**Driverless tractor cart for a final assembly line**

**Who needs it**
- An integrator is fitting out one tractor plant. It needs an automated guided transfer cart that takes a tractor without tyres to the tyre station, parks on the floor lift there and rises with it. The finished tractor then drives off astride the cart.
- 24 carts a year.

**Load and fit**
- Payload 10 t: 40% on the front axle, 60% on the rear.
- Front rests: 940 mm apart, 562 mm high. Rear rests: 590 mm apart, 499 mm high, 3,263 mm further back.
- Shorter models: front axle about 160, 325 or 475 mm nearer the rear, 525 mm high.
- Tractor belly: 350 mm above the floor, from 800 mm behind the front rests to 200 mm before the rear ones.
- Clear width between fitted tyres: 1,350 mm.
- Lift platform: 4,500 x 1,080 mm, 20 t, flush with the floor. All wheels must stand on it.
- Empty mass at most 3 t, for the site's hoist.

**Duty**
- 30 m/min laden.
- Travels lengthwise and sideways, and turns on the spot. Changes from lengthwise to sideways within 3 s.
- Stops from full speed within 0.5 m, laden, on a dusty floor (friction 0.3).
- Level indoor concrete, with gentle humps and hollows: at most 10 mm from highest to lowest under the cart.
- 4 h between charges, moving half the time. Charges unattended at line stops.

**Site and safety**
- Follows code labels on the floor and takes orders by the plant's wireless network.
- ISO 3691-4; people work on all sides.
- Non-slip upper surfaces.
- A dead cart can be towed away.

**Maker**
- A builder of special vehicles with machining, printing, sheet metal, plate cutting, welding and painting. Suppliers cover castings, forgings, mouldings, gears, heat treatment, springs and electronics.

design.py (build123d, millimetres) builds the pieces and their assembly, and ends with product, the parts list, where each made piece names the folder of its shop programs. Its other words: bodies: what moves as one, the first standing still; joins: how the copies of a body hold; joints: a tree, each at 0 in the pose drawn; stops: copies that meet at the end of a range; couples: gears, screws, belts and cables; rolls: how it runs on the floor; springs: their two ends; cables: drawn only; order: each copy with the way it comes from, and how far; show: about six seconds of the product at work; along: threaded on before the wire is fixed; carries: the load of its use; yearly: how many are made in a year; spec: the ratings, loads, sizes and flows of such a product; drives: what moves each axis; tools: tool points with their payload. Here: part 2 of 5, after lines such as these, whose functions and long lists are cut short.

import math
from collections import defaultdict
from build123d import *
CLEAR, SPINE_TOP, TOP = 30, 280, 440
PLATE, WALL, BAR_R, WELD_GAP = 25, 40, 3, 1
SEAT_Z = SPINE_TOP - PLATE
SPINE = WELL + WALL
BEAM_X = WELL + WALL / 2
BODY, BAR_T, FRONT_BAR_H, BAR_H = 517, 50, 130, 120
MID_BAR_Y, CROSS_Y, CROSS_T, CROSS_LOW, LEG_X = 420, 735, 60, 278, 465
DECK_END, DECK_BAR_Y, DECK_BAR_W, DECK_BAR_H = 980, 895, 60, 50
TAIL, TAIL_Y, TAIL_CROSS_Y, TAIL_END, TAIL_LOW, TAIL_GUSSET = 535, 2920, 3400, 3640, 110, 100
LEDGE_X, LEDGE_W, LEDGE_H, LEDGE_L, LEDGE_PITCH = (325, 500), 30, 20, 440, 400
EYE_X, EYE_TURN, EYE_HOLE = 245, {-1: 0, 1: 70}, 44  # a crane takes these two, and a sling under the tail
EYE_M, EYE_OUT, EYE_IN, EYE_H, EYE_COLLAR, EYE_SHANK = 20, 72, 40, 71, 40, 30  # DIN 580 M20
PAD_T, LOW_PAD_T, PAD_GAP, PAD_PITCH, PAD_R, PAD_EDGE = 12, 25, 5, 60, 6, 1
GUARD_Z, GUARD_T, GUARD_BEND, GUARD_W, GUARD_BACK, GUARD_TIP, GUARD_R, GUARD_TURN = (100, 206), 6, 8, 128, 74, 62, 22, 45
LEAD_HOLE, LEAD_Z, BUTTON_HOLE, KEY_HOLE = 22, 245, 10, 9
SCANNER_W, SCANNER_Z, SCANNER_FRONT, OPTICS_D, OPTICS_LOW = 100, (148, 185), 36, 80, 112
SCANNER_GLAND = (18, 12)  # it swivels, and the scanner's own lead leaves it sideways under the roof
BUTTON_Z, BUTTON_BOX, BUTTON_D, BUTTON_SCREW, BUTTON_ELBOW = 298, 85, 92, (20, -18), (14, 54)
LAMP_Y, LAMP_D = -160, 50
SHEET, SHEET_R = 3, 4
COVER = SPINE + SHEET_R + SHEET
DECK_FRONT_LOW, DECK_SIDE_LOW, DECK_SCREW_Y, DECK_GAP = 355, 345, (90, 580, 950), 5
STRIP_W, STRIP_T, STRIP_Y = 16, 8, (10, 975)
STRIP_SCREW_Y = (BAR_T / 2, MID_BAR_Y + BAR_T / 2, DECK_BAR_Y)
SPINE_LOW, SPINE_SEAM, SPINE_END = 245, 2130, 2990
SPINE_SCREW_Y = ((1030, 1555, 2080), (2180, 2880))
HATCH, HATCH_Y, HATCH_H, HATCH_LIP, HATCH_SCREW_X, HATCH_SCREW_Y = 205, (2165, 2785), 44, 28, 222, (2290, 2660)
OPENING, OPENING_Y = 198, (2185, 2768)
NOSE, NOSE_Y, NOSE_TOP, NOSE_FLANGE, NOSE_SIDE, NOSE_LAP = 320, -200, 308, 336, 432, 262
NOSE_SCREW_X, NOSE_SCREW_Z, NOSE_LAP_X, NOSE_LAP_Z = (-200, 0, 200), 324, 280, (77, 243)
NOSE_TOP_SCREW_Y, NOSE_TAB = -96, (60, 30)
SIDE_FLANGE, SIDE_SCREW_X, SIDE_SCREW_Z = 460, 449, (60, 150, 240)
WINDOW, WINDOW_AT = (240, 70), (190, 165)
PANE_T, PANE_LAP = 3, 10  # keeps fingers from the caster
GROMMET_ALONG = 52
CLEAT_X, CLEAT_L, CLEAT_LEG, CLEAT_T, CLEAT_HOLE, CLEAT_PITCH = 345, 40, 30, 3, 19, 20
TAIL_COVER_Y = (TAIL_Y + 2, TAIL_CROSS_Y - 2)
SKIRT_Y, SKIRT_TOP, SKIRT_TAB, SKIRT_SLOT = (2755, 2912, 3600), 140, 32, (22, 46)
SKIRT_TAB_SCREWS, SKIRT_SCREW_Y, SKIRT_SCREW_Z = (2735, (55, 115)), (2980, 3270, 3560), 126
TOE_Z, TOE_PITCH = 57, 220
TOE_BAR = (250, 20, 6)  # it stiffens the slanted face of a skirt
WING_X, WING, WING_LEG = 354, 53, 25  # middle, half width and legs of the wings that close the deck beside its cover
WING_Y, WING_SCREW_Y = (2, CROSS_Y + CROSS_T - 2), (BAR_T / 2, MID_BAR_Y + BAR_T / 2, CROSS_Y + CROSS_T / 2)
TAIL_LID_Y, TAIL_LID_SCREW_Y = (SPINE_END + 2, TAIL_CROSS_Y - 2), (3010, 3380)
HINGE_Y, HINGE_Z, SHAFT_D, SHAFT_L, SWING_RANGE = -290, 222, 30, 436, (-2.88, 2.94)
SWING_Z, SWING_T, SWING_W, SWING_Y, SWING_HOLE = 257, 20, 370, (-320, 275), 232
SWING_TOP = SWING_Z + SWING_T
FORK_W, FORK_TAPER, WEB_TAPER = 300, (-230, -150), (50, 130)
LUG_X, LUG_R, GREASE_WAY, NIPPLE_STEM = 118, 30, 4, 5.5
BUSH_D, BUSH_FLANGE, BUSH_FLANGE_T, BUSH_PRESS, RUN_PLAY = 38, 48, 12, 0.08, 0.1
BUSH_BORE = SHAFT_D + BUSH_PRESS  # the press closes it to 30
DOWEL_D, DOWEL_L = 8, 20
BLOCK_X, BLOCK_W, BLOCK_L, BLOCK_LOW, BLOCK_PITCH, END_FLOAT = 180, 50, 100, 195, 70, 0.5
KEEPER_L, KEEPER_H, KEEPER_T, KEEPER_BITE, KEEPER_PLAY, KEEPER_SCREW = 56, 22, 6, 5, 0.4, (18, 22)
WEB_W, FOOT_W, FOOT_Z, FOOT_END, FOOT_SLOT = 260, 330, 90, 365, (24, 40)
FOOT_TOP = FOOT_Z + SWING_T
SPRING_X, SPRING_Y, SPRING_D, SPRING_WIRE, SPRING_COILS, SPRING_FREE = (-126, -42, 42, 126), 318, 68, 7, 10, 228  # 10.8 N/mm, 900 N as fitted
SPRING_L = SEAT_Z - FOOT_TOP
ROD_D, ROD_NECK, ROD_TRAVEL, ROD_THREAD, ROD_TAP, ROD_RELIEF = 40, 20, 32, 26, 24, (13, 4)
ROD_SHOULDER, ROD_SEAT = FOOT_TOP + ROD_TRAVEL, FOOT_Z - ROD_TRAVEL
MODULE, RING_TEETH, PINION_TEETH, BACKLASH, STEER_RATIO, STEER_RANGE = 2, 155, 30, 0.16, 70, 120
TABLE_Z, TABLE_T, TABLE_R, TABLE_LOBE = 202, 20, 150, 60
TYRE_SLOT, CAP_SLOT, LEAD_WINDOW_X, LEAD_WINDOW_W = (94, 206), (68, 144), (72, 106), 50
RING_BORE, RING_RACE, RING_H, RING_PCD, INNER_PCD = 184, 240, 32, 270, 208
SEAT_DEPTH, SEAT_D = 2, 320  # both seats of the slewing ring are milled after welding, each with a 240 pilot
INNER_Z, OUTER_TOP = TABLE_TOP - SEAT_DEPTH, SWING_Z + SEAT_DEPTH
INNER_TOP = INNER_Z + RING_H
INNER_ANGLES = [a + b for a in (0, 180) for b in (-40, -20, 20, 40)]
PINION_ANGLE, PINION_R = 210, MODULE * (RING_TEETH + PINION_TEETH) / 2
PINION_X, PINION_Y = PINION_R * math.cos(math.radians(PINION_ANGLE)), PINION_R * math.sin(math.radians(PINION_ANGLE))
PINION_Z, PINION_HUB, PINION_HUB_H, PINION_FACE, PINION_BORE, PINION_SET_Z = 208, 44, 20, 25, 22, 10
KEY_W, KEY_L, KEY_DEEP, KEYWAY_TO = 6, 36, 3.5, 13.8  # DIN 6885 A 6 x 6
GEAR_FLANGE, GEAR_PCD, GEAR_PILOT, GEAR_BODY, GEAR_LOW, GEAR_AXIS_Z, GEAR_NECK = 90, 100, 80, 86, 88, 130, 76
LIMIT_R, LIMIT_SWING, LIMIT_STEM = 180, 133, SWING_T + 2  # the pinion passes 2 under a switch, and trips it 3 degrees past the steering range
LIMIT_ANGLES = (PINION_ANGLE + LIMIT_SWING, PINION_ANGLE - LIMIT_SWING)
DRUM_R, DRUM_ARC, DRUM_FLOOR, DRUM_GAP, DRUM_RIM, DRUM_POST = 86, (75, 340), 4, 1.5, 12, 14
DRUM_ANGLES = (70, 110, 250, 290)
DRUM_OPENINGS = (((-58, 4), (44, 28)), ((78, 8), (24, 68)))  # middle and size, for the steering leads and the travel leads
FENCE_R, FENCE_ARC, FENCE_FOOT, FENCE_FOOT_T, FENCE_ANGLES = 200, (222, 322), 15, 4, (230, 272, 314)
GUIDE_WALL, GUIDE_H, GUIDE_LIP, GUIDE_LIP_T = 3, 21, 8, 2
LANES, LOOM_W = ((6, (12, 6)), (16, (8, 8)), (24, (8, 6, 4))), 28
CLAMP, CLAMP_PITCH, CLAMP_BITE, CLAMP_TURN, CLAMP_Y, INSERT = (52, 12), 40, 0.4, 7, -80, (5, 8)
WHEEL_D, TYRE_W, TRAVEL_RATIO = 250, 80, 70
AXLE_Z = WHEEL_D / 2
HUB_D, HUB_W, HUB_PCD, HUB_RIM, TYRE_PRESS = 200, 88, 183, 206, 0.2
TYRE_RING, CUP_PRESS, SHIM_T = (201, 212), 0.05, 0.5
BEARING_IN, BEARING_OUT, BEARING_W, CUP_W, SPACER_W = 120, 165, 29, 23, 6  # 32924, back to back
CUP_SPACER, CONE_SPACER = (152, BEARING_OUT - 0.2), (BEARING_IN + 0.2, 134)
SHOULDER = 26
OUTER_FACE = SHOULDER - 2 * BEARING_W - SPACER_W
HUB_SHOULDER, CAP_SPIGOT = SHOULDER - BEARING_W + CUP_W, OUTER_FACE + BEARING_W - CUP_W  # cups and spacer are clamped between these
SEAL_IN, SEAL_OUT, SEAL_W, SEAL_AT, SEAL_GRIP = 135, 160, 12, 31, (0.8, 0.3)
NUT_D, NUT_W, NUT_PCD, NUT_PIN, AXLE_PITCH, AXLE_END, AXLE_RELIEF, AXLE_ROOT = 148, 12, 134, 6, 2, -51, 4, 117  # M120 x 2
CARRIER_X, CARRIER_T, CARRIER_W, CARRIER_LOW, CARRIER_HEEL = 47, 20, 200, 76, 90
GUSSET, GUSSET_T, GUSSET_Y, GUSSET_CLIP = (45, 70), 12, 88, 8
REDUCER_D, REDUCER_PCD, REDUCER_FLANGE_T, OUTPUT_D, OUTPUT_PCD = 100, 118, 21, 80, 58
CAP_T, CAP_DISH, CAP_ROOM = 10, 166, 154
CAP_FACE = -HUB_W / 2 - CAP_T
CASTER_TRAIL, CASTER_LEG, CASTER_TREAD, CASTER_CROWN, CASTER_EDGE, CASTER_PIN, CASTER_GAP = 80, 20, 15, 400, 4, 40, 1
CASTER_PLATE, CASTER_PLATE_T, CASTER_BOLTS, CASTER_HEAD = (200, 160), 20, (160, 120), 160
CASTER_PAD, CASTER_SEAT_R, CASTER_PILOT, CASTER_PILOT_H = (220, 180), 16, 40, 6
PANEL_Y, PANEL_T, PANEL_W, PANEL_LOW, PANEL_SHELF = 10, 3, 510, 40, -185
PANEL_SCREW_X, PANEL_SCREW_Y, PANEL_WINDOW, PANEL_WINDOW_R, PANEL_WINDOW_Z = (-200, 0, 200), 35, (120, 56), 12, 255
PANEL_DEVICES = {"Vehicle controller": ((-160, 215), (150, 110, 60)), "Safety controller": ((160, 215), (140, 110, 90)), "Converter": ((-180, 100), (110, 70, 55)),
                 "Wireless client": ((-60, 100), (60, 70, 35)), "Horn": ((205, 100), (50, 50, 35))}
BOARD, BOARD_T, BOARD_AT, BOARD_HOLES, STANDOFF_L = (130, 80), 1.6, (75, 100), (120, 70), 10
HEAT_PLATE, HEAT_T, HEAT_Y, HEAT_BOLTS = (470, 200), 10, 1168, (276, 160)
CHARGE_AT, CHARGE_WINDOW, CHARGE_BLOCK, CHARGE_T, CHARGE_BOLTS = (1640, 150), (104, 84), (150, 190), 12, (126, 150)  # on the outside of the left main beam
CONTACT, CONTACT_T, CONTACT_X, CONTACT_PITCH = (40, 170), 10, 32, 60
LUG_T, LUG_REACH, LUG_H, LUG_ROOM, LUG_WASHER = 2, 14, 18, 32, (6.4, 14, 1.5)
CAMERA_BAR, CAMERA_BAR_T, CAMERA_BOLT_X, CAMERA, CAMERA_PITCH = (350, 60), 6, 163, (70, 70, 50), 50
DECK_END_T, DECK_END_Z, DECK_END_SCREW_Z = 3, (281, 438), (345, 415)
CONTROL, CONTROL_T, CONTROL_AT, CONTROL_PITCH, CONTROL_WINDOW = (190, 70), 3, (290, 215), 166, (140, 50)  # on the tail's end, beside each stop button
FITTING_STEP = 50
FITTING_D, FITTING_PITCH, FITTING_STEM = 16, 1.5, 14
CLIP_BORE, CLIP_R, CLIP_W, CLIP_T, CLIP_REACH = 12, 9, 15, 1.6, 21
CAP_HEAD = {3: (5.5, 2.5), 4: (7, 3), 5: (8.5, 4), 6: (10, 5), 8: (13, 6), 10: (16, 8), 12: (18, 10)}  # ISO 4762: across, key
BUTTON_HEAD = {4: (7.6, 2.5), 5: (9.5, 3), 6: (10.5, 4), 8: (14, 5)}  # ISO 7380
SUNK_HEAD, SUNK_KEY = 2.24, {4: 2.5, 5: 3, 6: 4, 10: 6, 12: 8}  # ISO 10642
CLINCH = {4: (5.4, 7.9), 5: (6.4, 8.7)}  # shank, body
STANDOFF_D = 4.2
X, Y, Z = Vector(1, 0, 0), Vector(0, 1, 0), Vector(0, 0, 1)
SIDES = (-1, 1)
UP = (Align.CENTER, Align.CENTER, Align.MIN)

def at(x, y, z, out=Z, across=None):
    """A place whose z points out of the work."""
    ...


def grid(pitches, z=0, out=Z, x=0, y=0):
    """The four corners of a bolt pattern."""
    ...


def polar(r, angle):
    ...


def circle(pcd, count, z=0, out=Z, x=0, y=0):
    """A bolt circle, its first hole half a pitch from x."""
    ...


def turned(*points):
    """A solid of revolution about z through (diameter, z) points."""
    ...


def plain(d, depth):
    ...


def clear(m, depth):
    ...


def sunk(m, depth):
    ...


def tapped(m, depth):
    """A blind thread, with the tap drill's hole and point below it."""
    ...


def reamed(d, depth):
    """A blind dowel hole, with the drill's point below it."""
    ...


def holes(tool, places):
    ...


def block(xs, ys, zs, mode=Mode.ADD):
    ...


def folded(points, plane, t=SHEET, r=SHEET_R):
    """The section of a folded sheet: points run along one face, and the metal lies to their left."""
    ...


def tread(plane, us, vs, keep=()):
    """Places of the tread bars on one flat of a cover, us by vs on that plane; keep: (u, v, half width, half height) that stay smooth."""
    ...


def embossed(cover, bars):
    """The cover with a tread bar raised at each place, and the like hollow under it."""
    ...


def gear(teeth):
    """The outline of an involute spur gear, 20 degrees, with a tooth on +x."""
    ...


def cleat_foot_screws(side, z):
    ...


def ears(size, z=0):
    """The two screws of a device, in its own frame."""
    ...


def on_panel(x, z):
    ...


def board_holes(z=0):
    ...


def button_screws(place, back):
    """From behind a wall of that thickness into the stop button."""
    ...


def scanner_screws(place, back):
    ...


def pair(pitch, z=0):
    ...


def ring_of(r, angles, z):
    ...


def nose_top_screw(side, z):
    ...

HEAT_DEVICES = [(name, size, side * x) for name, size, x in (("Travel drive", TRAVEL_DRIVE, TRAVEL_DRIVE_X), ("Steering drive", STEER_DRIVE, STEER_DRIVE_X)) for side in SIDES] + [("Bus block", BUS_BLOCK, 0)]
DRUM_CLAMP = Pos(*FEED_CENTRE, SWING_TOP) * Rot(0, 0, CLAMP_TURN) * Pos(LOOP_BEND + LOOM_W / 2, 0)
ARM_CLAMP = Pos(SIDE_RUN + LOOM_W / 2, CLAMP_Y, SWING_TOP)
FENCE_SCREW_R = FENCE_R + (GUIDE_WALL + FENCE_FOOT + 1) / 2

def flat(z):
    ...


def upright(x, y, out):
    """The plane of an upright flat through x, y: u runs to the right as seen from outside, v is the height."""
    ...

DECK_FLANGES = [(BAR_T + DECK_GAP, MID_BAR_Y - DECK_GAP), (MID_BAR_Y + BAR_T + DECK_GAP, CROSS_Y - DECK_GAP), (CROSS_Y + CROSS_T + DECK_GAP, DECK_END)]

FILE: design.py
def deck_cover_tread():
    top, front = TOP + SHEET, -SHEET - 1
    keep = [(0, 0, STRIP_W / 2 + 2, DECK_END)] + [(side * BEAM_X, y, 8, 8) for side in SIDES for y in DECK_SCREW_Y] + [(side * EYE_X, DECK_BAR_Y, EYE_HOLE / 2 + 4, EYE_HOLE / 2 + 4) for side in SIDES]
    bars = tread(flat(top), (-COVER, COVER), (front, DECK_END), keep) + tread(upright(0, front, -Y), (-SPINE, SPINE), (DECK_FRONT_LOW - 10, top))
    return bars + [b for side in SIDES for ys in DECK_FLANGES[:2] for b in tread(upright(side * COVER, 0, X * side), [side * y for y in ys], (DECK_SIDE_LOW - 10, top))]


def make_deck_cover(smooth=False):
    top, front = TOP + SHEET, -SHEET - 1
    with BuildPart() as cover:
        extrude(folded([(DECK_END, top), (front, top), (front, DECK_FRONT_LOW)], Plane.YZ), SPINE, both=True)
        for start, end in DECK_FLANGES:
            extrude(folded([(COVER, DECK_SIDE_LOW), (COVER, top), (-COVER, top), (-COVER, DECK_SIDE_LOW)], Plane.XZ.offset(-start)), end - start, dir=Y)
        holes(clear(6, SHEET), [at(side * BEAM_X, y, top) for side in SIDES for y in DECK_SCREW_Y])
        holes(clear(5, SHEET), [at(0, y, top) for y in STRIP_SCREW_Y])
        holes(plain(EYE_HOLE, SHEET), [at(side * EYE_X, DECK_BAR_Y, top) for side in SIDES])
    return cover.part if smooth else embossed(cover.part, deck_cover_tread())


def deck_wing_tread():
    return tread(flat(SHEET), (-WING, WING), WING_Y, [(0, y, 8, 8) for y in WING_SCREW_Y])


def make_deck_wing(smooth=False):
    inset = SHEET + SHEET_R
    with BuildPart() as wing:
        block((inset - WING, WING - inset), WING_Y, (0, SHEET))
        for start, end in DECK_FLANGES[:2]:
            extrude(folded([(WING, -WING_LEG), (WING, SHEET), (-WING, SHEET), (-WING, -WING_LEG)], Plane.XZ.offset(-start)), end - start, dir=Y)
        holes(clear(5, SHEET), [at(0, y, SHEET) for y in WING_SCREW_Y])
    return wing.part if smooth else embossed(wing.part, deck_wing_tread())


def make_deck_strip():
    with BuildPart() as strip:
        with BuildSketch(Plane.XZ.offset(-STRIP_Y[0])):
            Rectangle(STRIP_W, STRIP_T, align=(Align.CENTER, Align.MIN))
        extrude(amount=STRIP_Y[0] - STRIP_Y[1])
        holes(sunk(5, STRIP_T), [at(0, y, STRIP_T) for y in STRIP_SCREW_Y])
    return strip.part


SPINE_COVER_TOP, SPINE_START = SPINE_TOP + SHEET, DECK_END + DECK_END_T + 1
SPINE_SECTION = [(COVER, SPINE_LOW), (COVER, SPINE_COVER_TOP), (-COVER, SPINE_COVER_TOP), (-COVER, SPINE_LOW)]


def battery_cover_tread():
    return tread(flat(SPINE_COVER_TOP), (-COVER, COVER), (SPINE_START, SPINE_SEAM), [(side * BEAM_X, y, 8, 8) for side in SIDES for y in SPINE_SCREW_Y[0]])


def make_battery_cover(smooth=False):
    with BuildPart() as cover:
        extrude(folded(SPINE_SECTION, Plane.XZ.offset(-SPINE_START)), SPINE_SEAM - SPINE_START - 1, dir=Y)
        holes(clear(6, SHEET), [at(side * BEAM_X, y, SPINE_COVER_TOP) for side in SIDES for y in SPINE_SCREW_Y[0]])
    return cover.part if smooth else embossed(cover.part, battery_cover_tread())


def drive_cover_tread():
    keep = [(0, sum(HATCH_Y) / 2, HATCH + HATCH_LIP + 2, (HATCH_Y[1] - HATCH_Y[0]) / 2 + 2)] + [(side * BEAM_X, y, 8, 8) for side in SIDES for y in SPINE_SCREW_Y[1]]
    return tread(flat(SPINE_COVER_TOP), (-COVER, COVER), (SPINE_SEAM, SPINE_END), keep)


def make_drive_cover(smooth=False):
    with BuildPart() as cover:
        extrude(folded(SPINE_SECTION, Plane.XZ.offset(-SPINE_SEAM - 1)), TAIL_Y - SPINE_SEAM - 1 - DECK_GAP, dir=Y)
        block((-SPINE, SPINE), (SPINE_SEAM + 1, SPINE_END), (SPINE_TOP, SPINE_COVER_TOP))
        block((-OPENING, OPENING), OPENING_Y, (SPINE_TOP, SPINE_COVER_TOP), Mode.SUBTRACT)
        holes(clear(6, SHEET), [at(side * BEAM_X, y, SPINE_COVER_TOP) for side in SIDES for y in SPINE_SCREW_Y[1]])
        holes(plain(CLINCH[5][0], SHEET), [at(side * HATCH_SCREW_X, y, SPINE_COVER_TOP) for side in SIDES for y in HATCH_SCREW_Y])
    return cover.part if smooth else embossed(cover.part, drive_cover_tread())


def hatch_tread():
    return tread(flat(SPINE_COVER_TOP + HATCH_H), (-HATCH, HATCH), HATCH_Y)


def make_hatch(smooth=False):
    low, top, inset = SPINE_COVER_TOP + SHEET, SPINE_COVER_TOP + HATCH_H, SHEET + SHEET_R
    hat = [(HATCH + HATCH_LIP, low), (HATCH, low), (HATCH, top)]
    with BuildPart() as hatch:
        extrude(folded(hat + [(-x, z) for x, z in hat[::-1]], Plane.XZ.offset(-HATCH_Y[0] - inset)), HATCH_Y[1] - HATCH_Y[0] - 2 * inset, dir=Y)
        extrude(folded([(HATCH_Y[1], low - 1), (HATCH_Y[1], top), (HATCH_Y[0], top), (HATCH_Y[0], low - 1)], Plane.YZ), HATCH - inset, both=True)
        holes(clear(5, SHEET), [at(side * HATCH_SCREW_X, y, low) for side in SIDES for y in HATCH_SCREW_Y])
    return hatch.part if smooth else embossed(hatch.part, hatch_tread())


def nose_cover_tread():
    keep = [(side * NOSE_LAP_X, z, 7, 7) for side in SIDES for z in NOSE_LAP_Z]
    on_top = [(side * NOSE_LAP_X, NOSE_TOP_SCREW_Y, 7, 7) for side in SIDES]
    return tread(upright(0, NOSE_Y, -Y), (-COVER - 10, COVER + 10), (CLEAR - 10, NOSE_TOP), keep) + tread(flat(NOSE_TOP), (-COVER - 10, COVER + 10), (NOSE_Y, -SHEET), on_top)


def make_nose_cover(smooth=False):
    with BuildPart() as cover:
        extrude(folded([(-SHEET, NOSE_FLANGE), (-SHEET, NOSE_TOP), (NOSE_Y, NOSE_TOP), (NOSE_Y, CLEAR)], Plane.YZ), COVER, both=True)
        holes(clear(6, SHEET), [at(x, -SHEET, NOSE_SCREW_Z, -Y) for x in NOSE_SCREW_X])
        holes(clear(5, SHEET), [at(side * NOSE_LAP_X, NOSE_Y, z, -Y) for side in SIDES for z in NOSE_LAP_Z] + [nose_top_screw(side, NOSE_TOP) for side in SIDES])
    return cover.part if smooth else embossed(cover.part, nose_cover_tread())


LAP_Y = NOSE_Y + SHEET
CHEEK_Y = LAP_Y + NOSE_SIDE - NOSE
CHEEK_L = (NOSE_SIDE - NOSE) * 2 ** 0.5


def cheek(side):
    """The slanted corner of the nose."""
    return upright(side * NOSE, LAP_Y, Vector(side, -1, 0).normalized())


def grommet_place(side):
    return Location(cheek(side)) * Pos(side * GROMMET_ALONG, LEAD_Z)


def side_cover_tread(side):
    zs = (CLEAR - 10, NOSE_TOP)
    window = [(side * WINDOW_AT[0], WINDOW_AT[1], WINDOW[0] / 2 + 4, WINDOW[1] / 2 + 4)]
    return (tread(cheek(side), (0, side * CHEEK_L), zs, [(side * GROMMET_ALONG, LEAD_Z, 17, 17)])
            + tread(upright(side * NOSE_SIDE, 0, X * side), (side * CHEEK_Y, side * (CROSS_Y - SHEET)), zs, window))


def make_side_cover(side, smooth=False):
    path = [(NOSE_LAP, LAP_Y), (NOSE, LAP_Y), (NOSE_SIDE, CHEEK_Y), (NOSE_SIDE, CROSS_Y - SHEET), (SIDE_FLANGE, CROSS_Y - SHEET)]
    top = NOSE_TOP - SHEET
    with BuildPart() as cover:
        extrude(folded(path, flat(CLEAR)), top - CLEAR, dir=Z)
        block((NOSE_LAP, COVER + 2), (NOSE_Y, LAP_Y + SHEET), (top - 8, top), Mode.SUBTRACT)
        with BuildSketch(Plane.YZ.offset(NOSE_SIDE)):
            with Locations(WINDOW_AT):
                SlotOverall(*WINDOW)
        extrude(amount=-SHEET, mode=Mode.SUBTRACT)
        holes(plain(LEAD_HOLE, SHEET), [grommet_place(1)])
        holes(plain(CLINCH[5][0], SHEET), [at(NOSE_LAP_X, LAP_Y, z, -Y) for z in NOSE_LAP_Z])
        holes(clear(5, SHEET), [at(SIDE_SCREW_X, CROSS_Y - SHEET, z, -Y) for z in SIDE_SCREW_Z])
        if side < 0:
            mirror(about=Plane.YZ, mode=Mode.REPLACE)
    return cover.part if smooth else embossed(cover.part, side_cover_tread(side))


def make_side_pane():
    with BuildPart() as pane:
        with BuildSketch():
            SlotOverall(*(size + 2 * PANE_LAP for size in WINDOW))
        extrude(amount=PANE_T)
    return pane.part


def corner_top_tread(side):
    return tread(flat(SHEET / 2), (side * (COVER + 12), side * (NOSE_SIDE - 10)), (LAP_Y, -1))


def make_corner_top(side, smooth=False):
    with BuildPart() as top:
        with BuildSketch():
            Polygon((COVER + 2, LAP_Y), (NOSE, LAP_Y), (NOSE_SIDE, CHEEK_Y), (NOSE_SIDE, -1), (COVER + 2, -1), align=None)
        extrude(amount=SHEET / 2, both=True)
        holes(plain(CLINCH[4][0], SHEET), cleat_foot_screws(1, SHEET / 2))
        if side < 0:
            mirror(about=Plane.YZ, mode=Mode.REPLACE)
    return top.part if smooth else embossed(top.part, corner_top_tread(side))


def make_nose_tab():  # it reaches from the corner top under the nose cover
    with BuildPart() as tab:
        with BuildSketch():
            with Locations(((NOSE_TAB[0] - NOSE_TAB[1]) / 2, 0)):
                RectangleRounded(*NOSE_TAB, BAR_R)
            Circle(CLINCH[5][0] / 2, mode=Mode.SUBTRACT)
        extrude(amount=SHEET)
    return tab.part


def make_cleat():
    with BuildPart() as cleat:
        with BuildSketch(Plane.YZ):
            Polygon((0, 0), (CLEAT_LEG, 0), (CLEAT_LEG, CLEAT_T), (CLEAT_T, CLEAT_T), (CLEAT_T, CLEAT_LEG), (0, CLEAT_LEG), align=None)
        extrude(amount=CLEAT_L / 2, both=True)
        holes(clear(4, CLEAT_T), [p for a in SIDES for p in (at(a * CLEAT_PITCH / 2, CLEAT_T, CLEAT_HOLE, Y), at(a * CLEAT_PITCH / 2, CLEAT_HOLE, CLEAT_T))])
    return cleat.part


TAIL_COVER_X = sum(LEDGE_X) / 2
TAIL_COVER_HALF = (TAIL_COVER_X - COVER - 1, (TAIL_COVER_Y[1] - TAIL_COVER_Y[0]) / 2)
LEDGE_GRID = (LEDGE_X[1] - LEDGE_X[0], LEDGE_PITCH)


def tail_cover_tread():
    w, l = TAIL_COVER_HALF
    return tread(flat(SHEET), (-w, w), (-l, l), [(p.position.X, p.position.Y, 8, 8) for p in grid(LEDGE_GRID)])


def make_tail_cover(smooth=False):
    (w, l), low, inset = TAIL_COVER_HALF, 1 - LEDGE_H, SHEET + SHEET_R
    with BuildPart() as cover:
        extrude(folded([(w, low), (w, SHEET), (-w, SHEET), (-w, low)], Plane.XZ), l - inset, both=True)
        extrude(folded([(l, low), (l, SHEET), (-l, SHEET), (-l, low)], Plane.YZ), w - inset, both=True)
        holes(clear(6, SHEET), grid(LEDGE_GRID, SHEET))
    return cover.part if smooth else embossed(cover.part, tail_cover_tread())


def tail_lid_tread():
    return tread(flat(SPINE_COVER_TOP), (-SPINE, SPINE), TAIL_LID_Y, [(side * BEAM_X, y, 8, 8) for side in SIDES for y in TAIL_LID_SCREW_Y])


def make_tail_lid(smooth=False):
    with BuildPart() as lid:
        block((-SPINE, SPINE), TAIL_LID_Y, (SPINE_TOP, SPINE_COVER_TOP))
        holes(clear(6, SHEET), [at(side * BEAM_X, y, SPINE_COVER_TOP) for side in SIDES for y in TAIL_LID_SCREW_Y])
    return lid.part if smooth else embossed(lid.part, tail_lid_tread())


SKIRT_RUN = Vector(TAIL - SPINE, SKIRT_Y[1] - SKIRT_Y[0], 0)


def skirt_face(side):
    return upright(side * (SPINE + SHEET), SKIRT_Y[0], Vector(side * SKIRT_RUN.Y, -SKIRT_RUN.X, 0).normalized())


def toe_place(side):
    return Location(skirt_face(side)) * Pos(side * SKIRT_RUN.length / 2, TOE_Z)


def tail_skirt_tread(side):
    zs, middle = (CLEAR - 10, SKIRT_TOP + 10), SKIRT_RUN.length / 2
    slot = [(side * middle, (CLEAR + SKIRT_TOP) / 2 + 15, SKIRT_SLOT[0] / 2 + 4, SKIRT_SLOT[1] / 2 + 4)]
    slot += [(side * middle + a * TOE_PITCH / 2, TOE_Z, 7, 7) for a in SIDES]
    screws = [(side * y, SKIRT_SCREW_Z, 8, 8) for y in SKIRT_SCREW_Y]
    return tread(skirt_face(side), (0, side * SKIRT_RUN.length), zs, slot) + tread(upright(side * (TAIL + SHEET), 0, X * side), [side * y for y in SKIRT_Y[1:]], zs, screws)


def make_tail_skirt(side, smooth=False):
    path = [(SPINE + SHEET, SKIRT_Y[0] - SKIRT_TAB), (SPINE + SHEET, SKIRT_Y[0]), (TAIL + SHEET, SKIRT_Y[1]), (TAIL + SHEET, SKIRT_Y[2])]
    with BuildPart() as skirt:
        extrude(folded(path, flat(CLEAR)), SKIRT_TOP - CLEAR, dir=Z)
        with BuildSketch(skirt_face(1)):
            with Locations((SKIRT_RUN.length / 2, (CLEAR + SKIRT_TOP) / 2 + 15)):
                SlotOverall(*SKIRT_SLOT[::-1], rotation=90)
        extrude(amount=-SHEET, mode=Mode.SUBTRACT)
        holes(clear(5, SHEET), [at(SPINE + SHEET, SKIRT_TAB_SCREWS[0], z, X) for z in SKIRT_TAB_SCREWS[1]] + [toe_place(1) * p for p in pair(TOE_PITCH)])
        holes(clear(6, SHEET), [at(TAIL + SHEET, y, SKIRT_SCREW_Z, X) for y in SKIRT_SCREW_Y])
        if side < 0:
            mirror(about=Plane.YZ, mode=Mode.REPLACE)
    return skirt.part if smooth else embossed(skirt.part, tail_skirt_tread(side))


def make_toe_bar():
    with BuildPart() as bar:
        with BuildSketch():
            Rectangle(*TOE_BAR[:2])
        extrude(amount=-TOE_BAR[2])
        holes(plain(5, TOE_BAR[2]), pair(TOE_PITCH))
    return bar.part


# ================================================================ suspension
def make_swing_plate():
    half = [(FORK_W / 2, SWING_Y[0]), (FORK_W / 2, FORK_TAPER[0]), (SWING_W / 2, FORK_TAPER[1]), (SWING_W / 2, WEB_TAPER[0]), (WEB_W / 2, WEB_TAPER[1]), (WEB_W / 2, SWING_Y[1])]
    on_plate = Pos(0, 0, -SWING_Z)
    with BuildPart() as plate:
        with BuildSketch():
            Polygon(*half, *[(-x, y) for x, y in half[::-1]], align=None)
            Circle(SWING_HOLE / 2, mode=Mode.SUBTRACT)
        extrude(amount=SWING_T)
        with BuildSketch():
            Circle(SEAT_D / 2)
            Circle(RING_RACE / 2, mode=Mode.SUBTRACT)
        extrude(amount=SEAT_DEPTH, mode=Mode.SUBTRACT)
        holes(sunk(10, SWING_T), circle(RING_PCD, 8, SWING_T))
        holes(plain(12, SWING_T), ring_of(LIMIT_R, LIMIT_ANGLES, SWING_T))  # M12 x 1
        holes(plain(5, SWING_T), ring_of(FENCE_SCREW_R, FENCE_ANGLES, SWING_T))
        holes(tapped(4, 11), [on_plate * ARM_CLAMP * p for p in pair(CLAMP_PITCH)])
    return plate.part


GREASE_POINT = at(LUG_R, 0, PLATE / 2, X)


def make_swing_lug():
    with BuildPart() as lug:
        with BuildSketch():
            Circle(LUG_R)
            Rectangle(2 * LUG_R, SWING_Z - HINGE_Z, align=(Align.CENTER, Align.MIN))
            Circle(BUSH_D / 2, mode=Mode.SUBTRACT)
        extrude(amount=PLATE)
        chamfer(lug.edges().filter_by(lambda e: e.geom_type == GeomType.CIRCLE and e.radius < LUG_R).sort_by(Axis.Z)[-1], 1)
        holes(plain(6, LUG_R), [GREASE_POINT])
    return lug.part


def make_swing_web():
    with BuildPart() as web:
        with BuildSketch(Plane.XZ):
            Rectangle(WEB_W, SWING_Z - FOOT_TOP, align=(Align.CENTER, Align.MIN))
        extrude(amount=SWING_T)
    return web.part


def make_swing_foot():
    start = SWING_Y[1] - SWING_T
    with BuildPart() as foot:
        with BuildSketch() as outline:
            with Locations((0, start - SPRING_Y)):
                Rectangle(FOOT_W, FOOT_END - start, align=(Align.CENTER, Align.MIN))
            fillet(outline.vertices().group_by(Axis.Y)[-1], 15)
            with Locations([(x, 0) for x in SPRING_X]):
                SlotOverall(*FOOT_SLOT[::-1], rotation=90, mode=Mode.SUBTRACT)
        extrude(amount=SWING_T)
    return foot.part


def lathe_profile(*points):
    """A half section through (diameter, z) points, to revolve about z."""
    with BuildSketch(Plane.XZ) as section:
        Polygon(*[(d / 2, z) for d, z in points], align=None)
    return section.sketch


def make_hinge_bush():
    seat, bore = BUSH_D + BUSH_PRESS, BUSH_BORE
    with BuildPart() as bush:
        revolve(lathe_profile((bore, BUSH_FLANGE_T), (BUSH_FLANGE, BUSH_FLANGE_T), (BUSH_FLANGE, 0), (seat, 0), (seat, 1 - PLATE), (seat - 1, -PLATE), (bore + 1, -PLATE), (bore, 0.5 - PLATE)), Axis.Z)
        holes(plain(GREASE_WAY, LUG_R), [Pos(0, 0, -PLATE) * GREASE_POINT])
    return bush.part


KEEPER_SLOT = (BLOCK_X + BLOCK_W / 2 + END_FLOAT - KEEPER_PLAY, BLOCK_X + BLOCK_W / 2 + END_FLOAT + KEEPER_T + KEEPER_PLAY)


def make_hinge_shaft():
    d = SHAFT_D - RUN_PLAY
    with BuildPart() as shaft:
        Cylinder(d / 2, SHAFT_L)
        chamfer(shaft.edges().filter_by(GeomType.CIRCLE), 1)
        for side in SIDES:
            block((-d, d), (SHAFT_D / 2 - KEEPER_BITE, d), [side * z for z in KEEPER_SLOT], Mode.SUBTRACT)
    return shaft.part


def keeper_screws(z):
    return [at(a * KEEPER_SCREW[0], KEEPER_SCREW[1], z) for a in SIDES]


def make_hinge_block():
    low, high = BLOCK_LOW - HINGE_Z, SEAT_Z - HINGE_Z
    with BuildPart() as pillow:
        with BuildSketch():
            with Locations((0, low)):
                Rectangle(BLOCK_L, high - low, align=(Align.CENTER, Align.MIN))
            Circle(SHAFT_D / 2, mode=Mode.SUBTRACT)
        extrude(amount=BLOCK_W)
        chamfer(pillow.edges().filter_by(GeomType.CIRCLE), 1)
        holes(clear(12, high - low), [at(a * BLOCK_PITCH / 2, high, BLOCK_W / 2, Y) for a in SIDES])
        holes(reamed(DOWEL_D, DOWEL_L / 2 + 2), [at(0, high, BLOCK_W / 2, Y)])
        holes(tapped(6, 12), keeper_screws(BLOCK_W))
    return pillow.part


def make_keeper():
    with BuildPart() as keeper:
        with BuildSketch():
            with Locations((0, SHAFT_D / 2 - KEEPER_BITE + KEEPER_PLAY)):
                RectangleRounded(KEEPER_L, KEEPER_H, 2, align=(Align.CENTER, Align.MIN))
        extrude(amount=KEEPER_T)
        holes(clear(6, KEEPER_T), keeper_screws(KEEPER_T))
    return keeper.part


def make_guide_rod():
    tip, relief, run_out = ROD_SEAT - ROD_THREAD, ROD_RELIEF[0], ROD_SEAT - ROD_RELIEF[1]
    with BuildPart() as rod:
        revolve(lathe_profile((0, SEAT_Z), (ROD_D - 2, SEAT_Z), (ROD_D, SEAT_Z - 1), (ROD_D, ROD_SHOULDER + 1), (ROD_D - 2, ROD_SHOULDER), (ROD_NECK, ROD_SHOULDER), (ROD_NECK, ROD_SEAT),
                              (relief, ROD_SEAT), (relief, run_out), (16, run_out), (16, tip + 1.5), (relief, tip), (0, tip)), Axis.Z)
        holes(tapped(12, ROD_TAP), [at(0, 0, SEAT_Z)])
    return rod.part


def make_spring():
    with BuildPart() as spring:
        with BuildSketch():
            Circle(SPRING_D / 2)
            Circle(SPRING_D / 2 - SPRING_WIRE, mode=Mode.SUBTRACT)
        extrude(amount=SPRING_L)
    return spring.part


# ================================================================ turntable and wheel
def make_turntable():
    pinion = Vector(PINION_X, PINION_Y)
    spread = math.degrees(math.acos((TABLE_R - TABLE_LOBE) / PINION_R))
    big, small = ([centre + Vector(*polar(r, PINION_ANGLE + a * spread)) for a in SIDES] for centre, r in ((Vector(), TABLE_R), (pinion, TABLE_LOBE)))
    with BuildPart() as table:
        with BuildSketch():
            with BuildLine():
                ThreePointArc(big[1], polar(-TABLE_R, PINION_ANGLE), big[0])
                Line(big[0], small[0])
                ThreePointArc(small[0], polar(PINION_R + TABLE_LOBE, PINION_ANGLE), small[1])
                Line(small[1], big[1])
            make_face()
            RectangleRounded(*TYRE_SLOT, 6, mode=Mode.SUBTRACT)
            Rectangle(*CAP_SLOT, align=(Align.MAX, Align.CENTER), mode=Mode.SUBTRACT)
            RectangleRounded(LEAD_WINDOW_X[1], LEAD_WINDOW_W, 10, align=(Align.MAX, Align.CENTER), mode=Mode.SUBTRACT)
            with Locations((sum(LEAD_WINDOW_X) / 2, 0)):
                RectangleRounded(LEAD_WINDOW_X[1] - LEAD_WINDOW_X[0], LEAD_WINDOW_W, 10, mode=Mode.SUBTRACT)
            with Locations(pinion):
                Circle(GEAR_PILOT / 2, mode=Mode.SUBTRACT)
        extrude(amount=TABLE_T)
        holes(plain(RING_RACE, SEAT_DEPTH), [at(0, 0, TABLE_T)])
        holes(plain(10, TABLE_T), ring_of(INNER_PCD / 2, INNER_ANGLES, TABLE_T))
        holes(plain(6, TABLE_T), circle(GEAR_PCD, 4, TABLE_T, x=PINION_X, y=PINION_Y))
    return table.part


def make_wheel_carrier():
    half = [(CARRIER_HEEL / 2, -CARRIER_LOW), (CARRIER_W / 2, 0), (CARRIER_W / 2, TABLE_Z - AXLE_Z)]
    with BuildPart() as carrier:
        with BuildSketch():
            Polygon(*half, *[(-x, y) for x, y in half[::-1]], align=None)
            Circle(REDUCER_D / 2, mode=Mode.SUBTRACT)
        extrude(amount=CARRIER_T)
        chamfer(carrier.edges().filter_by(GeomType.CIRCLE).sort_by(Axis.Z)[-1], 1)
        holes(clear(8, CARRIER_T), circle(REDUCER_PCD, 8, CARRIER_T))
    return carrier.part


def make_carrier_gusset():  # one on each side of the motor takes the wheel's side thrust into the turntable
    (reach, depth), clip = GUSSET, GUSSET_CLIP
    with BuildPart() as gusset:
        with BuildSketch(Plane.XZ):
            Polygon((0, -clip), (0, -depth), (clip, -depth), (reach, -clip), (reach, 0), (clip, 0), align=None)
        extrude(amount=GUSSET_T / 2, both=True)
    return gusset.part


def guide_wall(r, out, foot=0):
    """The half section of a wall that the leads lie against at radius r, with its lip over them; out: the way from the wall to the leads."""
    back, top = r - out * GUIDE_WALL, SWING_TOP + GUIDE_H
    heel = [(r - out * foot, SWING_TOP), (r - out * foot, SWING_TOP + FENCE_FOOT_T), (back, SWING_TOP + FENCE_FOOT_T)] if foot else [(back, SWING_TOP)]
    corners = [(r, SWING_TOP), *heel, (back, top), (r + out * GUIDE_LIP, top), (r + out * GUIDE_LIP, top - GUIDE_LIP_T), (r, top - GUIDE_LIP_T)]
    return lathe_profile(*[(2 * radius, z) for radius, z in corners[::-out]])


def make_lead_drum():  # its floor shuts the swing plate's hole over the tyre
    d, under, low = SWING_HOLE - 2 * DRUM_GAP, SWING_TOP - DRUM_FLOOR, SWING_TOP - DRUM_RIM
    posts, inserts = ring_of(INNER_PCD / 2, DRUM_ANGLES, SWING_TOP), [DRUM_CLAMP * p for p in pair(CLAMP_PITCH)]
    with BuildPart() as drum:
        revolve(lathe_profile((0, under), (d - 2 * GUIDE_WALL, under), (d - 2 * GUIDE_WALL, low), (d, low), (d, SWING_TOP - 1), (d - 2, SWING_TOP), (0, SWING_TOP)), Axis.Z)
        with BuildSketch(flat(SWING_TOP)):
            for middle, size in DRUM_OPENINGS:
                with Locations(middle):
                    RectangleRounded(*size, 5)
        extrude(amount=-DRUM_FLOOR, mode=Mode.SUBTRACT)
        revolve(Rot(0, 0, DRUM_ARC[0]) * guide_wall(DRUM_R, 1), Axis.Z, DRUM_ARC[1] - DRUM_ARC[0])
        add([place * plain(DRUM_POST, SWING_TOP - INNER_TOP) for place in posts] + [place * plain(CLAMP[1], DRUM_RIM) for place in inserts])
        holes(sunk(5, SWING_TOP - INNER_TOP), posts)
        holes(plain(INSERT[0], DRUM_RIM), inserts)
    return drum.part


def make_lead_fence():
    with BuildPart() as fence:
        revolve(Rot(0, 0, FENCE_ARC[0]) * guide_wall(FENCE_R, -1, FENCE_FOOT), Axis.Z, FENCE_ARC[1] - FENCE_ARC[0])
        holes(clear(5, FENCE_FOOT_T), ring_of(FENCE_SCREW_R, FENCE_ANGLES, SWING_TOP + FENCE_FOOT_T))
    return fence.part


def make_lead_clamp():
    with BuildPart() as clamp:
        with BuildSketch():
            RectangleRounded(*CLAMP, 2)
        extrude(amount=GUIDE_H)
        with BuildSketch(Plane.XZ):
            for middle, leads in LANES:
                with Locations((middle - LOOM_W / 2, 0)):
                    Rectangle(leads[0], sum(leads) - CLAMP_BITE, align=(Align.CENTER, Align.MIN))
        extrude(amount=CLAMP[1], both=True, mode=Mode.SUBTRACT)
        holes(sunk(4, GUIDE_H), pair(CLAMP_PITCH, GUIDE_H))
    return clamp.part


def make_stub_axle():
    with BuildPart() as axle:
        revolve(lathe_profile((REDUCER_D, AXLE_END), (AXLE_ROOT, AXLE_END), (BEARING_IN, AXLE_END + 1.5), (BEARING_IN, OUTER_FACE), (AXLE_ROOT, OUTER_FACE), (AXLE_ROOT, OUTER_FACE + AXLE_RELIEF),
                              (BEARING_IN, OUTER_FACE + AXLE_RELIEF), (BEARING_IN, SHOULDER), (SEAL_IN - 2, SHOULDER), (SEAL_IN, SHOULDER + 2), (SEAL_IN, CARRIER_X),
                              (REDUCER_D + 2, CARRIER_X), (REDUCER_D, CARRIER_X - 1)), Axis.Z)
        holes(tapped(8, 14), circle(REDUCER_PCD, 8, CARRIER_X))
    return axle.part


def make_hub():
    end, seat, bore = HUB_W / 2, HUB_D + TYRE_PRESS, BEARING_OUT - CUP_PRESS
    with BuildPart() as hub:
        revolve(lathe_profile((BEARING_OUT + 2, -end), (seat - 2, -end), (seat, 2 - end), (seat, TYRE_W / 2), (HUB_RIM, TYRE_W / 2), (HUB_RIM, end - 1), (HUB_RIM - 2, end),
                              (SEAL_OUT + 2, end), (SEAL_OUT, end - 1), (SEAL_OUT, HUB_SHOULDER), (bore, HUB_SHOULDER), (bore, 1 - end)), Axis.Z)
        holes(tapped(8, 18), circle(HUB_PCD, 8, -end, -Z))
    return hub.part


def make_spacer(inside, outside, width):
    with BuildPart() as spacer:
        with BuildSketch():
            Circle(outside / 2)
            Circle(inside / 2, mode=Mode.SUBTRACT)
        extrude(amount=width)
    return spacer.part


def make_cup_spacer():
    return make_spacer(*CUP_SPACER, SPACER_W)


def make_cone_spacer():  # faced to suit its pair of bearings, for 0.05 of end float: drawn at the nominal width
    return make_spacer(*CONE_SPACER, SPACER_W)


def make_tyre_ring():  # between tyre and cap, so that the tyre can't creep off its seat
    return make_spacer(*TYRE_RING, (HUB_W - TYRE_W) / 2)


def make_output_shim():  # chosen so that the reducer's flange takes no thrust from the hub
    with BuildPart() as shim:
        with BuildSketch():
            Circle(OUTPUT_D / 2)
        extrude(amount=SHIM_T)
        holes(clear(10, SHIM_T), circle(OUTPUT_PCD, 6, SHIM_T))
    return shim.part


def nut_locks(z):
    return [at(a * NUT_PCD / 2, 0, z, -Z) for a in SIDES]

def make_axle_nut():  # a pin spanner tightens it, and two set screws lock it against the cone
    with BuildPart() as nut:
        add(make_spacer(BEARING_IN, NUT_D, NUT_W))
        holes(plain(5, NUT_W), nut_locks(0))
        holes(plain(NUT_PIN, NUT_W), [at(0, a * NUT_PCD / 2, NUT_W) for a in SIDES])
    return nut.part


def make_drive_cap():
    back, spigot = -HUB_W / 2, BEARING_OUT - 0.15
    with BuildPart() as cap:
        revolve(lathe_profile((0, CAP_FACE - CAP_T), (CAP_DISH - 4, CAP_FACE - CAP_T), (CAP_DISH, CAP_FACE - CAP_T + 2), (CAP_DISH, CAP_FACE), (HUB_RIM, CAP_FACE), (HUB_RIM, back), (spigot, back),
                              (spigot, CAP_SPIGOT - 0.5), (spigot - 1, CAP_SPIGOT), (SEAL_OUT, CAP_SPIGOT), (SEAL_OUT, back), (CAP_ROOM, back), (CAP_ROOM, CAP_FACE), (0, CAP_FACE)), Axis.Z)
        holes(clear(8, CAP_T), circle(HUB_PCD, 8, CAP_FACE, -Z))
        holes(clear(10, CAP_T), circle(OUTPUT_PCD, 6, CAP_FACE - CAP_T, -Z))
    return cap.part


def make_pinion():
    top = PINION_HUB_H + PINION_FACE
    with BuildPart() as pinion:
        extrude(flat(PINION_HUB_H) * gear(PINION_TEETH), PINION_FACE, dir=Z)
        Cylinder(PINION_HUB / 2, PINION_HUB_H, align=UP)
        add(turned((0, 0), (PINION_BORE + 1, 0), (PINION_BORE, 0.5), (PINION_BORE, top), (0, top)), mode=Mode.SUBTRACT)
        block((0, KEYWAY_TO), (-KEY_W / 2, KEY_W / 2), (0, top), Mode.SUBTRACT)
        holes(plain(5, PINION_HUB / 2), [at(PINION_HUB / 2, 0, PINION_SET_Z, X)])
    return pinion.part


# ================================================================ carriers of the electrics
def make_panel():
    top = TOP - FRONT_BAR_H
    with BuildPart() as panel:
        extrude(folded([(BAR_T - 2, top), (PANEL_Y, top), (PANEL_Y, PANEL_LOW + PANEL_T), (PANEL_SHELF, PANEL_LOW + PANEL_T)], Plane.YZ, PANEL_T, PANEL_T), PANEL_W / 2, both=True)
        with BuildSketch(Plane(on_panel(0, PANEL_WINDOW_Z))):
            RectangleRounded(*PANEL_WINDOW, PANEL_WINDOW_R)
        extrude(amount=-PANEL_T, mode=Mode.SUBTRACT)
        holes(clear(6, PANEL_T), [at(x, PANEL_SCREW_Y, top) for x in PANEL_SCREW_X])
        holes(plain(CLINCH[5][0], PANEL_T), [on_panel(*spot) * p for spot, size in PANEL_DEVICES.values() for p in ears(size)])
        holes(plain(STANDOFF_D, PANEL_T), [on_panel(*BOARD_AT) * p for p in board_holes()])
    return panel.part


def make_interface_board():
    with BuildPart() as board:
        with BuildSketch():
            Rectangle(*BOARD)
        extrude(amount=BOARD_T)
        holes(plain(3.2, BOARD_T), board_holes(BOARD_T))
    return board.part


def make_heat_plate():
    with BuildPart() as plate:
        with BuildSketch():
            RectangleRounded(*HEAT_PLATE, 8)
        extrude(amount=HEAT_T)
        holes(clear(8, HEAT_T), grid(HEAT_BOLTS, HEAT_T))
        holes(plain(5, HEAT_T), [at(x, 0, HEAT_T, Z, Y) * p for _, size, x in HEAT_DEVICES for p in ears(size)])
    return plate.part


def make_camera_bar():
    with BuildPart() as bar:
        with BuildSketch():
            RectangleRounded(*CAMERA_BAR, 5)
        extrude(amount=CAMERA_BAR_T)
        holes(clear(6, CAMERA_BAR_T), [at(a * CAMERA_BOLT_X, 0, CAMERA_BAR_T) for a in SIDES])
        holes(clear(5, CAMERA_BAR_T), [at(a * CAMERA_PITCH / 2, 0, CAMERA_BAR_T) for a in SIDES])
    return bar.part


def make_deck_end():
    with BuildPart() as plate:
        with BuildSketch(Plane.XZ):
            with Locations((0, sum(DECK_END_Z) / 2)):
                RectangleRounded(2 * SPINE, DECK_END_Z[1] - DECK_END_Z[0], BAR_R)
        extrude(amount=-DECK_END_T)
        holes(clear(6, DECK_END_T), [at(side * BEAM_X, 0, z, -Y) for side in SIDES for z in DECK_END_SCREW_Z])
    return plate.part


def fitting_holes(z):
    return [at(k * FITTING_STEP, 0, z) for k in (-1, 0, 1)]


def make_control_plate():
    with BuildPart() as plate:
        with BuildSketch():
            RectangleRounded(*CONTROL, 5)
        extrude(amount=CONTROL_T)
        holes(clear(6, CONTROL_T), pair(CONTROL_PITCH, CONTROL_T))
        holes(plain(FITTING_D + 0.5, CONTROL_T), fitting_holes(CONTROL_T))
    return plate.part


def make_charging_block():
    with BuildPart() as insulator:
        with BuildSketch():
            RectangleRounded(*CHARGE_BLOCK, PAD_R)
        extrude(amount=CHARGE_T)
        chamfer(insulator.edges().group_by(Axis.Z)[-1], PAD_EDGE)
        holes(sunk(6, CHARGE_T), grid(CHARGE_BOLTS, CHARGE_T))
        holes(clear(6, CHARGE_T), grid((2 * CONTACT_X, CONTACT_PITCH), CHARGE_T))
        holes(plain(LUG_ROOM, CHARGE_T), pair(2 * CONTACT_X, CHARGE_T))
    return insulator.part


def make_charging_contact():  # the lug is screwed straight onto its back; two more screws hold it to the block
    with BuildPart() as contact:
        with BuildSketch():
            RectangleRounded(*CONTACT, 8)
        extrude(amount=CONTACT_T)
        holes(plain(6, CONTACT_T), [at(0, y, CONTACT_T) for y in (-CONTACT_PITCH / 2, LUG_REACH / 2, CONTACT_PITCH / 2)])
    return contact.part


# ================================================================ bought parts
def socket(key, top, depth):
    with BuildSketch(flat(top)) as hexagon:
        RegularPolygon(key / 2, 6, major_radius=False)
    extrude(hexagon.sketch, -depth, mode=Mode.SUBTRACT)


def make_cap_screw(m, length):
    head, key = CAP_HEAD[m]
    with BuildPart() as screw:
        add(turned((0, -length), (m - 1, -length), (m, 0.5 - length), (m, 0), (head, 0), (head, 0.9 * m), (head - 0.2 * m, m), (0, m)))
        socket(key, m, 0.55 * m)
    return screw.part


def make_button_screw(m, length):
    head, key = BUTTON_HEAD[m]
    with BuildPart() as screw:
        add(turned((0, -length), (m - 1, -length), (m, 0.5 - length), (m, 0), (head, 0), (head, 0.08 * m), (0.85 * head, 0.32 * m), (1.3 * key, 0.55 * m), (0, 0.55 * m)))
        socket(key, 0.55 * m, 0.33 * m)
    return screw.part


def make_sunk_screw(m, length):
    with BuildPart() as screw:
        add(turned((0, -length), (m - 1, -length), (m, 0.5 - length), (m, (1 - SUNK_HEAD) * m / 2), (SUNK_HEAD * m, 0), (0, 0)))
        socket(SUNK_KEY[m], 0, 0.4 * m)
    return screw.part


def make_dowel():
    with BuildPart() as dowel:
        Cylinder(DOWEL_D / 2, DOWEL_L, align=UP)
        chamfer(dowel.edges().filter_by(GeomType.CIRCLE), 0.8)
    return dowel.part


def make_insert():
    with BuildPart() as insert:
        add(turned((4, 0), (INSERT[0], 0), (INSERT[0], -INSERT[1]), (4, -INSERT[1])))
    return insert.part


def make_grease_nipple():
    with BuildPart() as nipple:
        with BuildSketch():
            RegularPolygon(3.5, 6, major_radius=False)
        extrude(amount=3)
        add(turned((0, -NIPPLE_STEM), (6, -NIPPLE_STEM), (6, 3), (4.5, 5), (6.5, 7.5), (4, 10), (0, 10)))
    return nipple.part


def make_set_screw(m, length):
    with BuildPart() as screw:
        add(turned((0, -length), (m - 1, -length), (m, 0.5 - length), (m, 0), (0, 0)))
        socket(m / 2, 0, m / 2)
    return screw.part


def make_nut(m, flats, height, collar=0):
    with BuildPart() as nut:
        with BuildSketch():
            RegularPolygon(flats / 2, 6, major_radius=False)
        extrude(amount=height)
        if collar:
            Cylinder(flats / 2 - 0.7, height + collar, align=UP)
        holes(plain(m, height + collar), [at(0, 0, height + collar)])
    return nut.part


def make_ring(inside, outside, width):
    with BuildPart() as ring:
        add(turned((inside, 0), (outside, 0), (outside, width), (inside, width)))
    return ring.part


def make_clinch_nut(m):
    shank, body = CLINCH[m]
    with BuildPart() as nut:
        add(turned((m, -0.9), (shank, -0.9), (shank, 0), (body, 0), (body, 2), (m, 2)))
    return nut.part


def make_grommet(wall):
    with BuildPart() as grommet:
        add(turned((16, 3), (24, 3), (28, 0), (LEAD_HOLE, 0), (LEAD_HOLE, -wall), (25, -wall), (23, -wall - 2), (16, -wall - 2)))
    return grommet.part


def make_lead_sleeve():
    with BuildPart() as sleeve:
        add(turned((7, 3), (14, 3), (16, 0), (BUTTON_HOLE + 0.3, 0), (BUTTON_HOLE + 0.3, 2 - WALL), (BUTTON_HOLE - 1, -WALL), (7, -WALL)))
    return sleeve.part


def make_cable_clip():  # steel band and rubber lining are one piece here
    with BuildPart() as clip:
        with BuildSketch(Plane.XZ):
            with Locations((-CLIP_W / 2, 0)):
                Rectangle(CLIP_REACH + CLIP_W / 2, CLIP_T, align=Align.MIN)
            with Locations((CLIP_REACH, CLIP_R)):
                Circle(CLIP_R)
                Circle(CLIP_BORE / 2, mode=Mode.SUBTRACT)
        extrude(amount=CLIP_W / 2, both=True)
        holes(clear(6, CLIP_T), [at(0, 0, CLIP_T)])
    return clip.part


def make_edge_trim():
    with BuildPart() as trim:
        for grow, z, height in ((3, 0, 1.5), (0, -PANEL_T, PANEL_T), (3, -PANEL_T - 1.5, 1.5)):
            with BuildSketch(flat(z)):
                RectangleRounded(*(size + 2 * grow for size in PANEL_WINDOW), PANEL_WINDOW_R + grow)
                RectangleRounded(*(size - 3 for size in PANEL_WINDOW), PANEL_WINDOW_R - 1.5, mode=Mode.SUBTRACT)
            extrude(amount=height)
    return trim.part


def make_lifting_eye():
    with BuildPart() as eye:
        add(turned((0, -EYE_SHANK), (EYE_M - 2, -EYE_SHANK), (EYE_M, 1 - EYE_SHANK), (EYE_M, 0), (EYE_COLLAR, 0), (EYE_COLLAR, 6), (EYE_M + 4, 14), (0, 14)))
        with Locations(at(0, 0, EYE_H + 1 - EYE_OUT / 2, Y, X)):
            Torus((EYE_OUT + EYE_IN) / 4, (EYE_OUT - EYE_IN) / 4 - 1)
    return eye.part


def make_scanner_housing():
    high = SCANNER_Z[1]
    with BuildPart() as housing:
        block((GUARD_T - GUARD_BACK, SCANNER_FRONT - 16), (-SCANNER_W / 2, SCANNER_W / 2), SCANNER_Z)
        fillet(housing.edges().filter_by(Axis.X), 5)
        with Locations((0, 0, high)):
            Cylinder(SCANNER_GLAND[0] / 2, SCANNER_GLAND[1], align=UP)
        holes(plain(5, 12), scanner_screws(Pos(), -GUARD_T))
    return housing.part


def make_scanner_optics():
    low = SCANNER_Z[0]
    with BuildPart() as optics:
        block((SCANNER_FRONT - 16, SCANNER_FRONT), (-SCANNER_W / 2, SCANNER_W / 2), SCANNER_Z)
        fillet(optics.edges().filter_by(Axis.Z).group_by(Axis.X)[-1], 10)
        with Locations((-4, 0)):
            add(turned((0, low), (OPTICS_D - 2, low), (OPTICS_D - 8, OPTICS_LOW + 10), (OPTICS_D, OPTICS_LOW + 8), (OPTICS_D, OPTICS_LOW + 2), (OPTICS_D - 4, OPTICS_LOW), (0, OPTICS_LOW)))
    return optics.part


def make_button_base():
    with BuildPart() as base:
        with BuildSketch():
            RectangleRounded(BUTTON_BOX, BUTTON_BOX, 8)
        extrude(amount=28)
        with Locations(at(0, BUTTON_BOX / 2, BUTTON_ELBOW[0], Y)):
            Cylinder(11, BUTTON_ELBOW[1] - BUTTON_BOX / 2, align=UP)
        with Locations((0, BUTTON_ELBOW[1], 1)):
            Cylinder(11.2, 26, align=UP)
        holes(plain(4, 12), button_screws(Pos(), 0))
    return base.part


def make_button_cover():
    with BuildPart() as cover:
        with BuildSketch(flat(28)):
            RectangleRounded(BUTTON_BOX, BUTTON_BOX, 8)
        extrude(amount=26, taper=6)
        with Locations((0, 0, 54)):
            Cylinder(24, 8, align=UP)
    return cover.part


def make_button_mushroom():
    with BuildPart() as mushroom:
        with BuildSketch(Plane.XZ):
            with BuildLine():
                Polyline((0, 100), (0, 62), (BUTTON_D / 2, 62), (BUTTON_D / 2, 70))
                EllipticalCenterArc((0, 70), BUTTON_D / 2, 30, start_angle=0, arc_size=90)
            make_face()
        revolve(axis=Axis.Z)
    return mushroom.part


def make_lamp_base():
    with BuildPart() as base:
        add(turned((0, -FITTING_STEM), (FITTING_D, -FITTING_STEM), (FITTING_D, 0), (LAMP_D, 0), (LAMP_D, 10), (0, 10)))
    return base.part


def make_lamp_dome():
    with BuildPart() as dome:
        with BuildSketch(Plane.XZ):
            with BuildLine():
                Polyline((0, 36), (0, 10), (LAMP_D / 2 - 1, 10))
                RadiusArc((LAMP_D / 2 - 1, 10), (0, 36), -28)
            make_face()
        revolve(axis=Axis.Z)
    return dome.part


def make_caster_plate():
    under, pilot, top = SEAT_Z - CASTER_PLATE_T, CASTER_PILOT - 1, SEAT_Z + CASTER_PILOT_H
    with BuildPart() as plate:
        with BuildSketch(flat(under)):
            RectangleRounded(*CASTER_PLATE, 12)
        extrude(amount=CASTER_PLATE_T)
        add(turned((0, SEAT_Z), (pilot, SEAT_Z), (pilot, top - 1), (pilot - 2, top), (0, top)))
        add(turned((0, under), (CASTER_HEAD - 10, under), (CASTER_HEAD - 10, under - 12), (50, under - 12), (50, under - 20), (70, under - 20), (70, under - 26), (0, under - 26)))
        holes(plain(12, CASTER_PLATE_T), grid(CASTER_BOLTS, SEAT_Z))
    return plate.part


def make_caster_fork(d, width):
    under, axle, reach = SEAT_Z - CASTER_PLATE_T - 12, d / 2, CASTER_LEG / 2 + 2 * (width + CASTER_GAP)
    with BuildPart() as fork:
        add(turned((0, under - 22), (CASTER_HEAD, under - 22), (CASTER_HEAD, under), (50.2, under), (50.2, under - 7.9), (70.2, under - 7.9), (70.2, under - 14.1), (0, under - 14.1)))
        with BuildSketch(Plane.YZ):
            Polygon((-70, under - 22), (CASTER_TRAIL - 35, axle - 20), (CASTER_TRAIL, axle - 36), (CASTER_TRAIL + 35, axle - 20), (CASTER_TRAIL + 35, axle + 20), (75, under - 22), align=None)
        extrude(amount=CASTER_LEG / 2, both=True)
        pin = [(0, reach), (54, reach), (54, reach - 5), (CASTER_PIN, reach - 5)]
        with Locations(at(0, CASTER_TRAIL, axle, X)):
            add(turned(*pin, *[(across, -z) for across, z in pin[::-1]]))
    return fork.part


def make_caster_core(d, width):
    rim = d - 2 * CASTER_TREAD
    with BuildPart() as core:
        add(turned((CASTER_PIN + 0.1, 0), (rim, 0), (rim, width), (rim - 16, width), (rim - 22, width - 8), (84, width - 8), (78, width), (56, width), (56, width - 5.2), (CASTER_PIN + 0.1, width - 5.2)))
    return core.part


def make_caster_tread(d, width):
    rim, flank = d / 2 - CASTER_TREAD, d / 2 - CASTER_EDGE
    shoulder = d / 2 - CASTER_CROWN + math.sqrt(CASTER_CROWN ** 2 - (width / 2 - CASTER_EDGE) ** 2)
    with BuildPart() as tyre:
        with BuildSketch(Plane.XZ):
            with BuildLine():
                Polyline((shoulder, CASTER_EDGE), (flank, 0), (rim, 0), (rim, width), (flank, width), (shoulder, width - CASTER_EDGE))
                ThreePointArc((shoulder, width - CASTER_EDGE), (d / 2, width / 2), (shoulder, CASTER_EDGE))
            make_face()
        revolve(axis=Axis.Z)
    return tyre.part


def make_tyre(inside, outside, width):  # a drive tyre is bonded to a steel band, which takes the press; both are one piece here
    with BuildPart() as tyre:
        add(turned((inside, 0), (outside - 8, 0), (outside, 4), (outside, width - 4), (outside - 8, width), (inside, width)))
    return tyre.part


RACE_MIDDLE = (INNER_Z + OUTER_TOP) / 2


def make_slewing_inner():
    race = RING_RACE - 0.05
    with BuildPart() as ring:
        add(turned((RING_BORE, INNER_Z), (race - 1, INNER_Z), (race, INNER_Z + 0.5), (race, RACE_MIDDLE - 6), (race + 12, RACE_MIDDLE), (race, RACE_MIDDLE + 6), (race, INNER_TOP), (RING_BORE, INNER_TOP)))
        holes(clear(10, RING_H), ring_of(INNER_PCD / 2, INNER_ANGLES, INNER_TOP))
        holes(plain(5, 12), ring_of(INNER_PCD / 2, DRUM_ANGLES, INNER_TOP))
    return ring.part


def make_slewing_gear():
    low, race = OUTER_TOP - RING_H, RING_RACE + 0.05
    with BuildPart() as ring:
        extrude(Pos(0, 0, low) * Rot(0, 0, PINION_ANGLE + 180 / RING_TEETH) * gear(RING_TEETH), RING_H, dir=Z)
        add(turned((0, low), (race, low), (race, RACE_MIDDLE - 6), (race + 12, RACE_MIDDLE), (race, RACE_MIDDLE + 6), (race, OUTER_TOP - 0.5), (race + 1, OUTER_TOP), (0, OUTER_TOP)), mode=Mode.SUBTRACT)
        holes(plain(10, 24), circle(RING_PCD, 8, OUTER_TOP))
    return ring.part
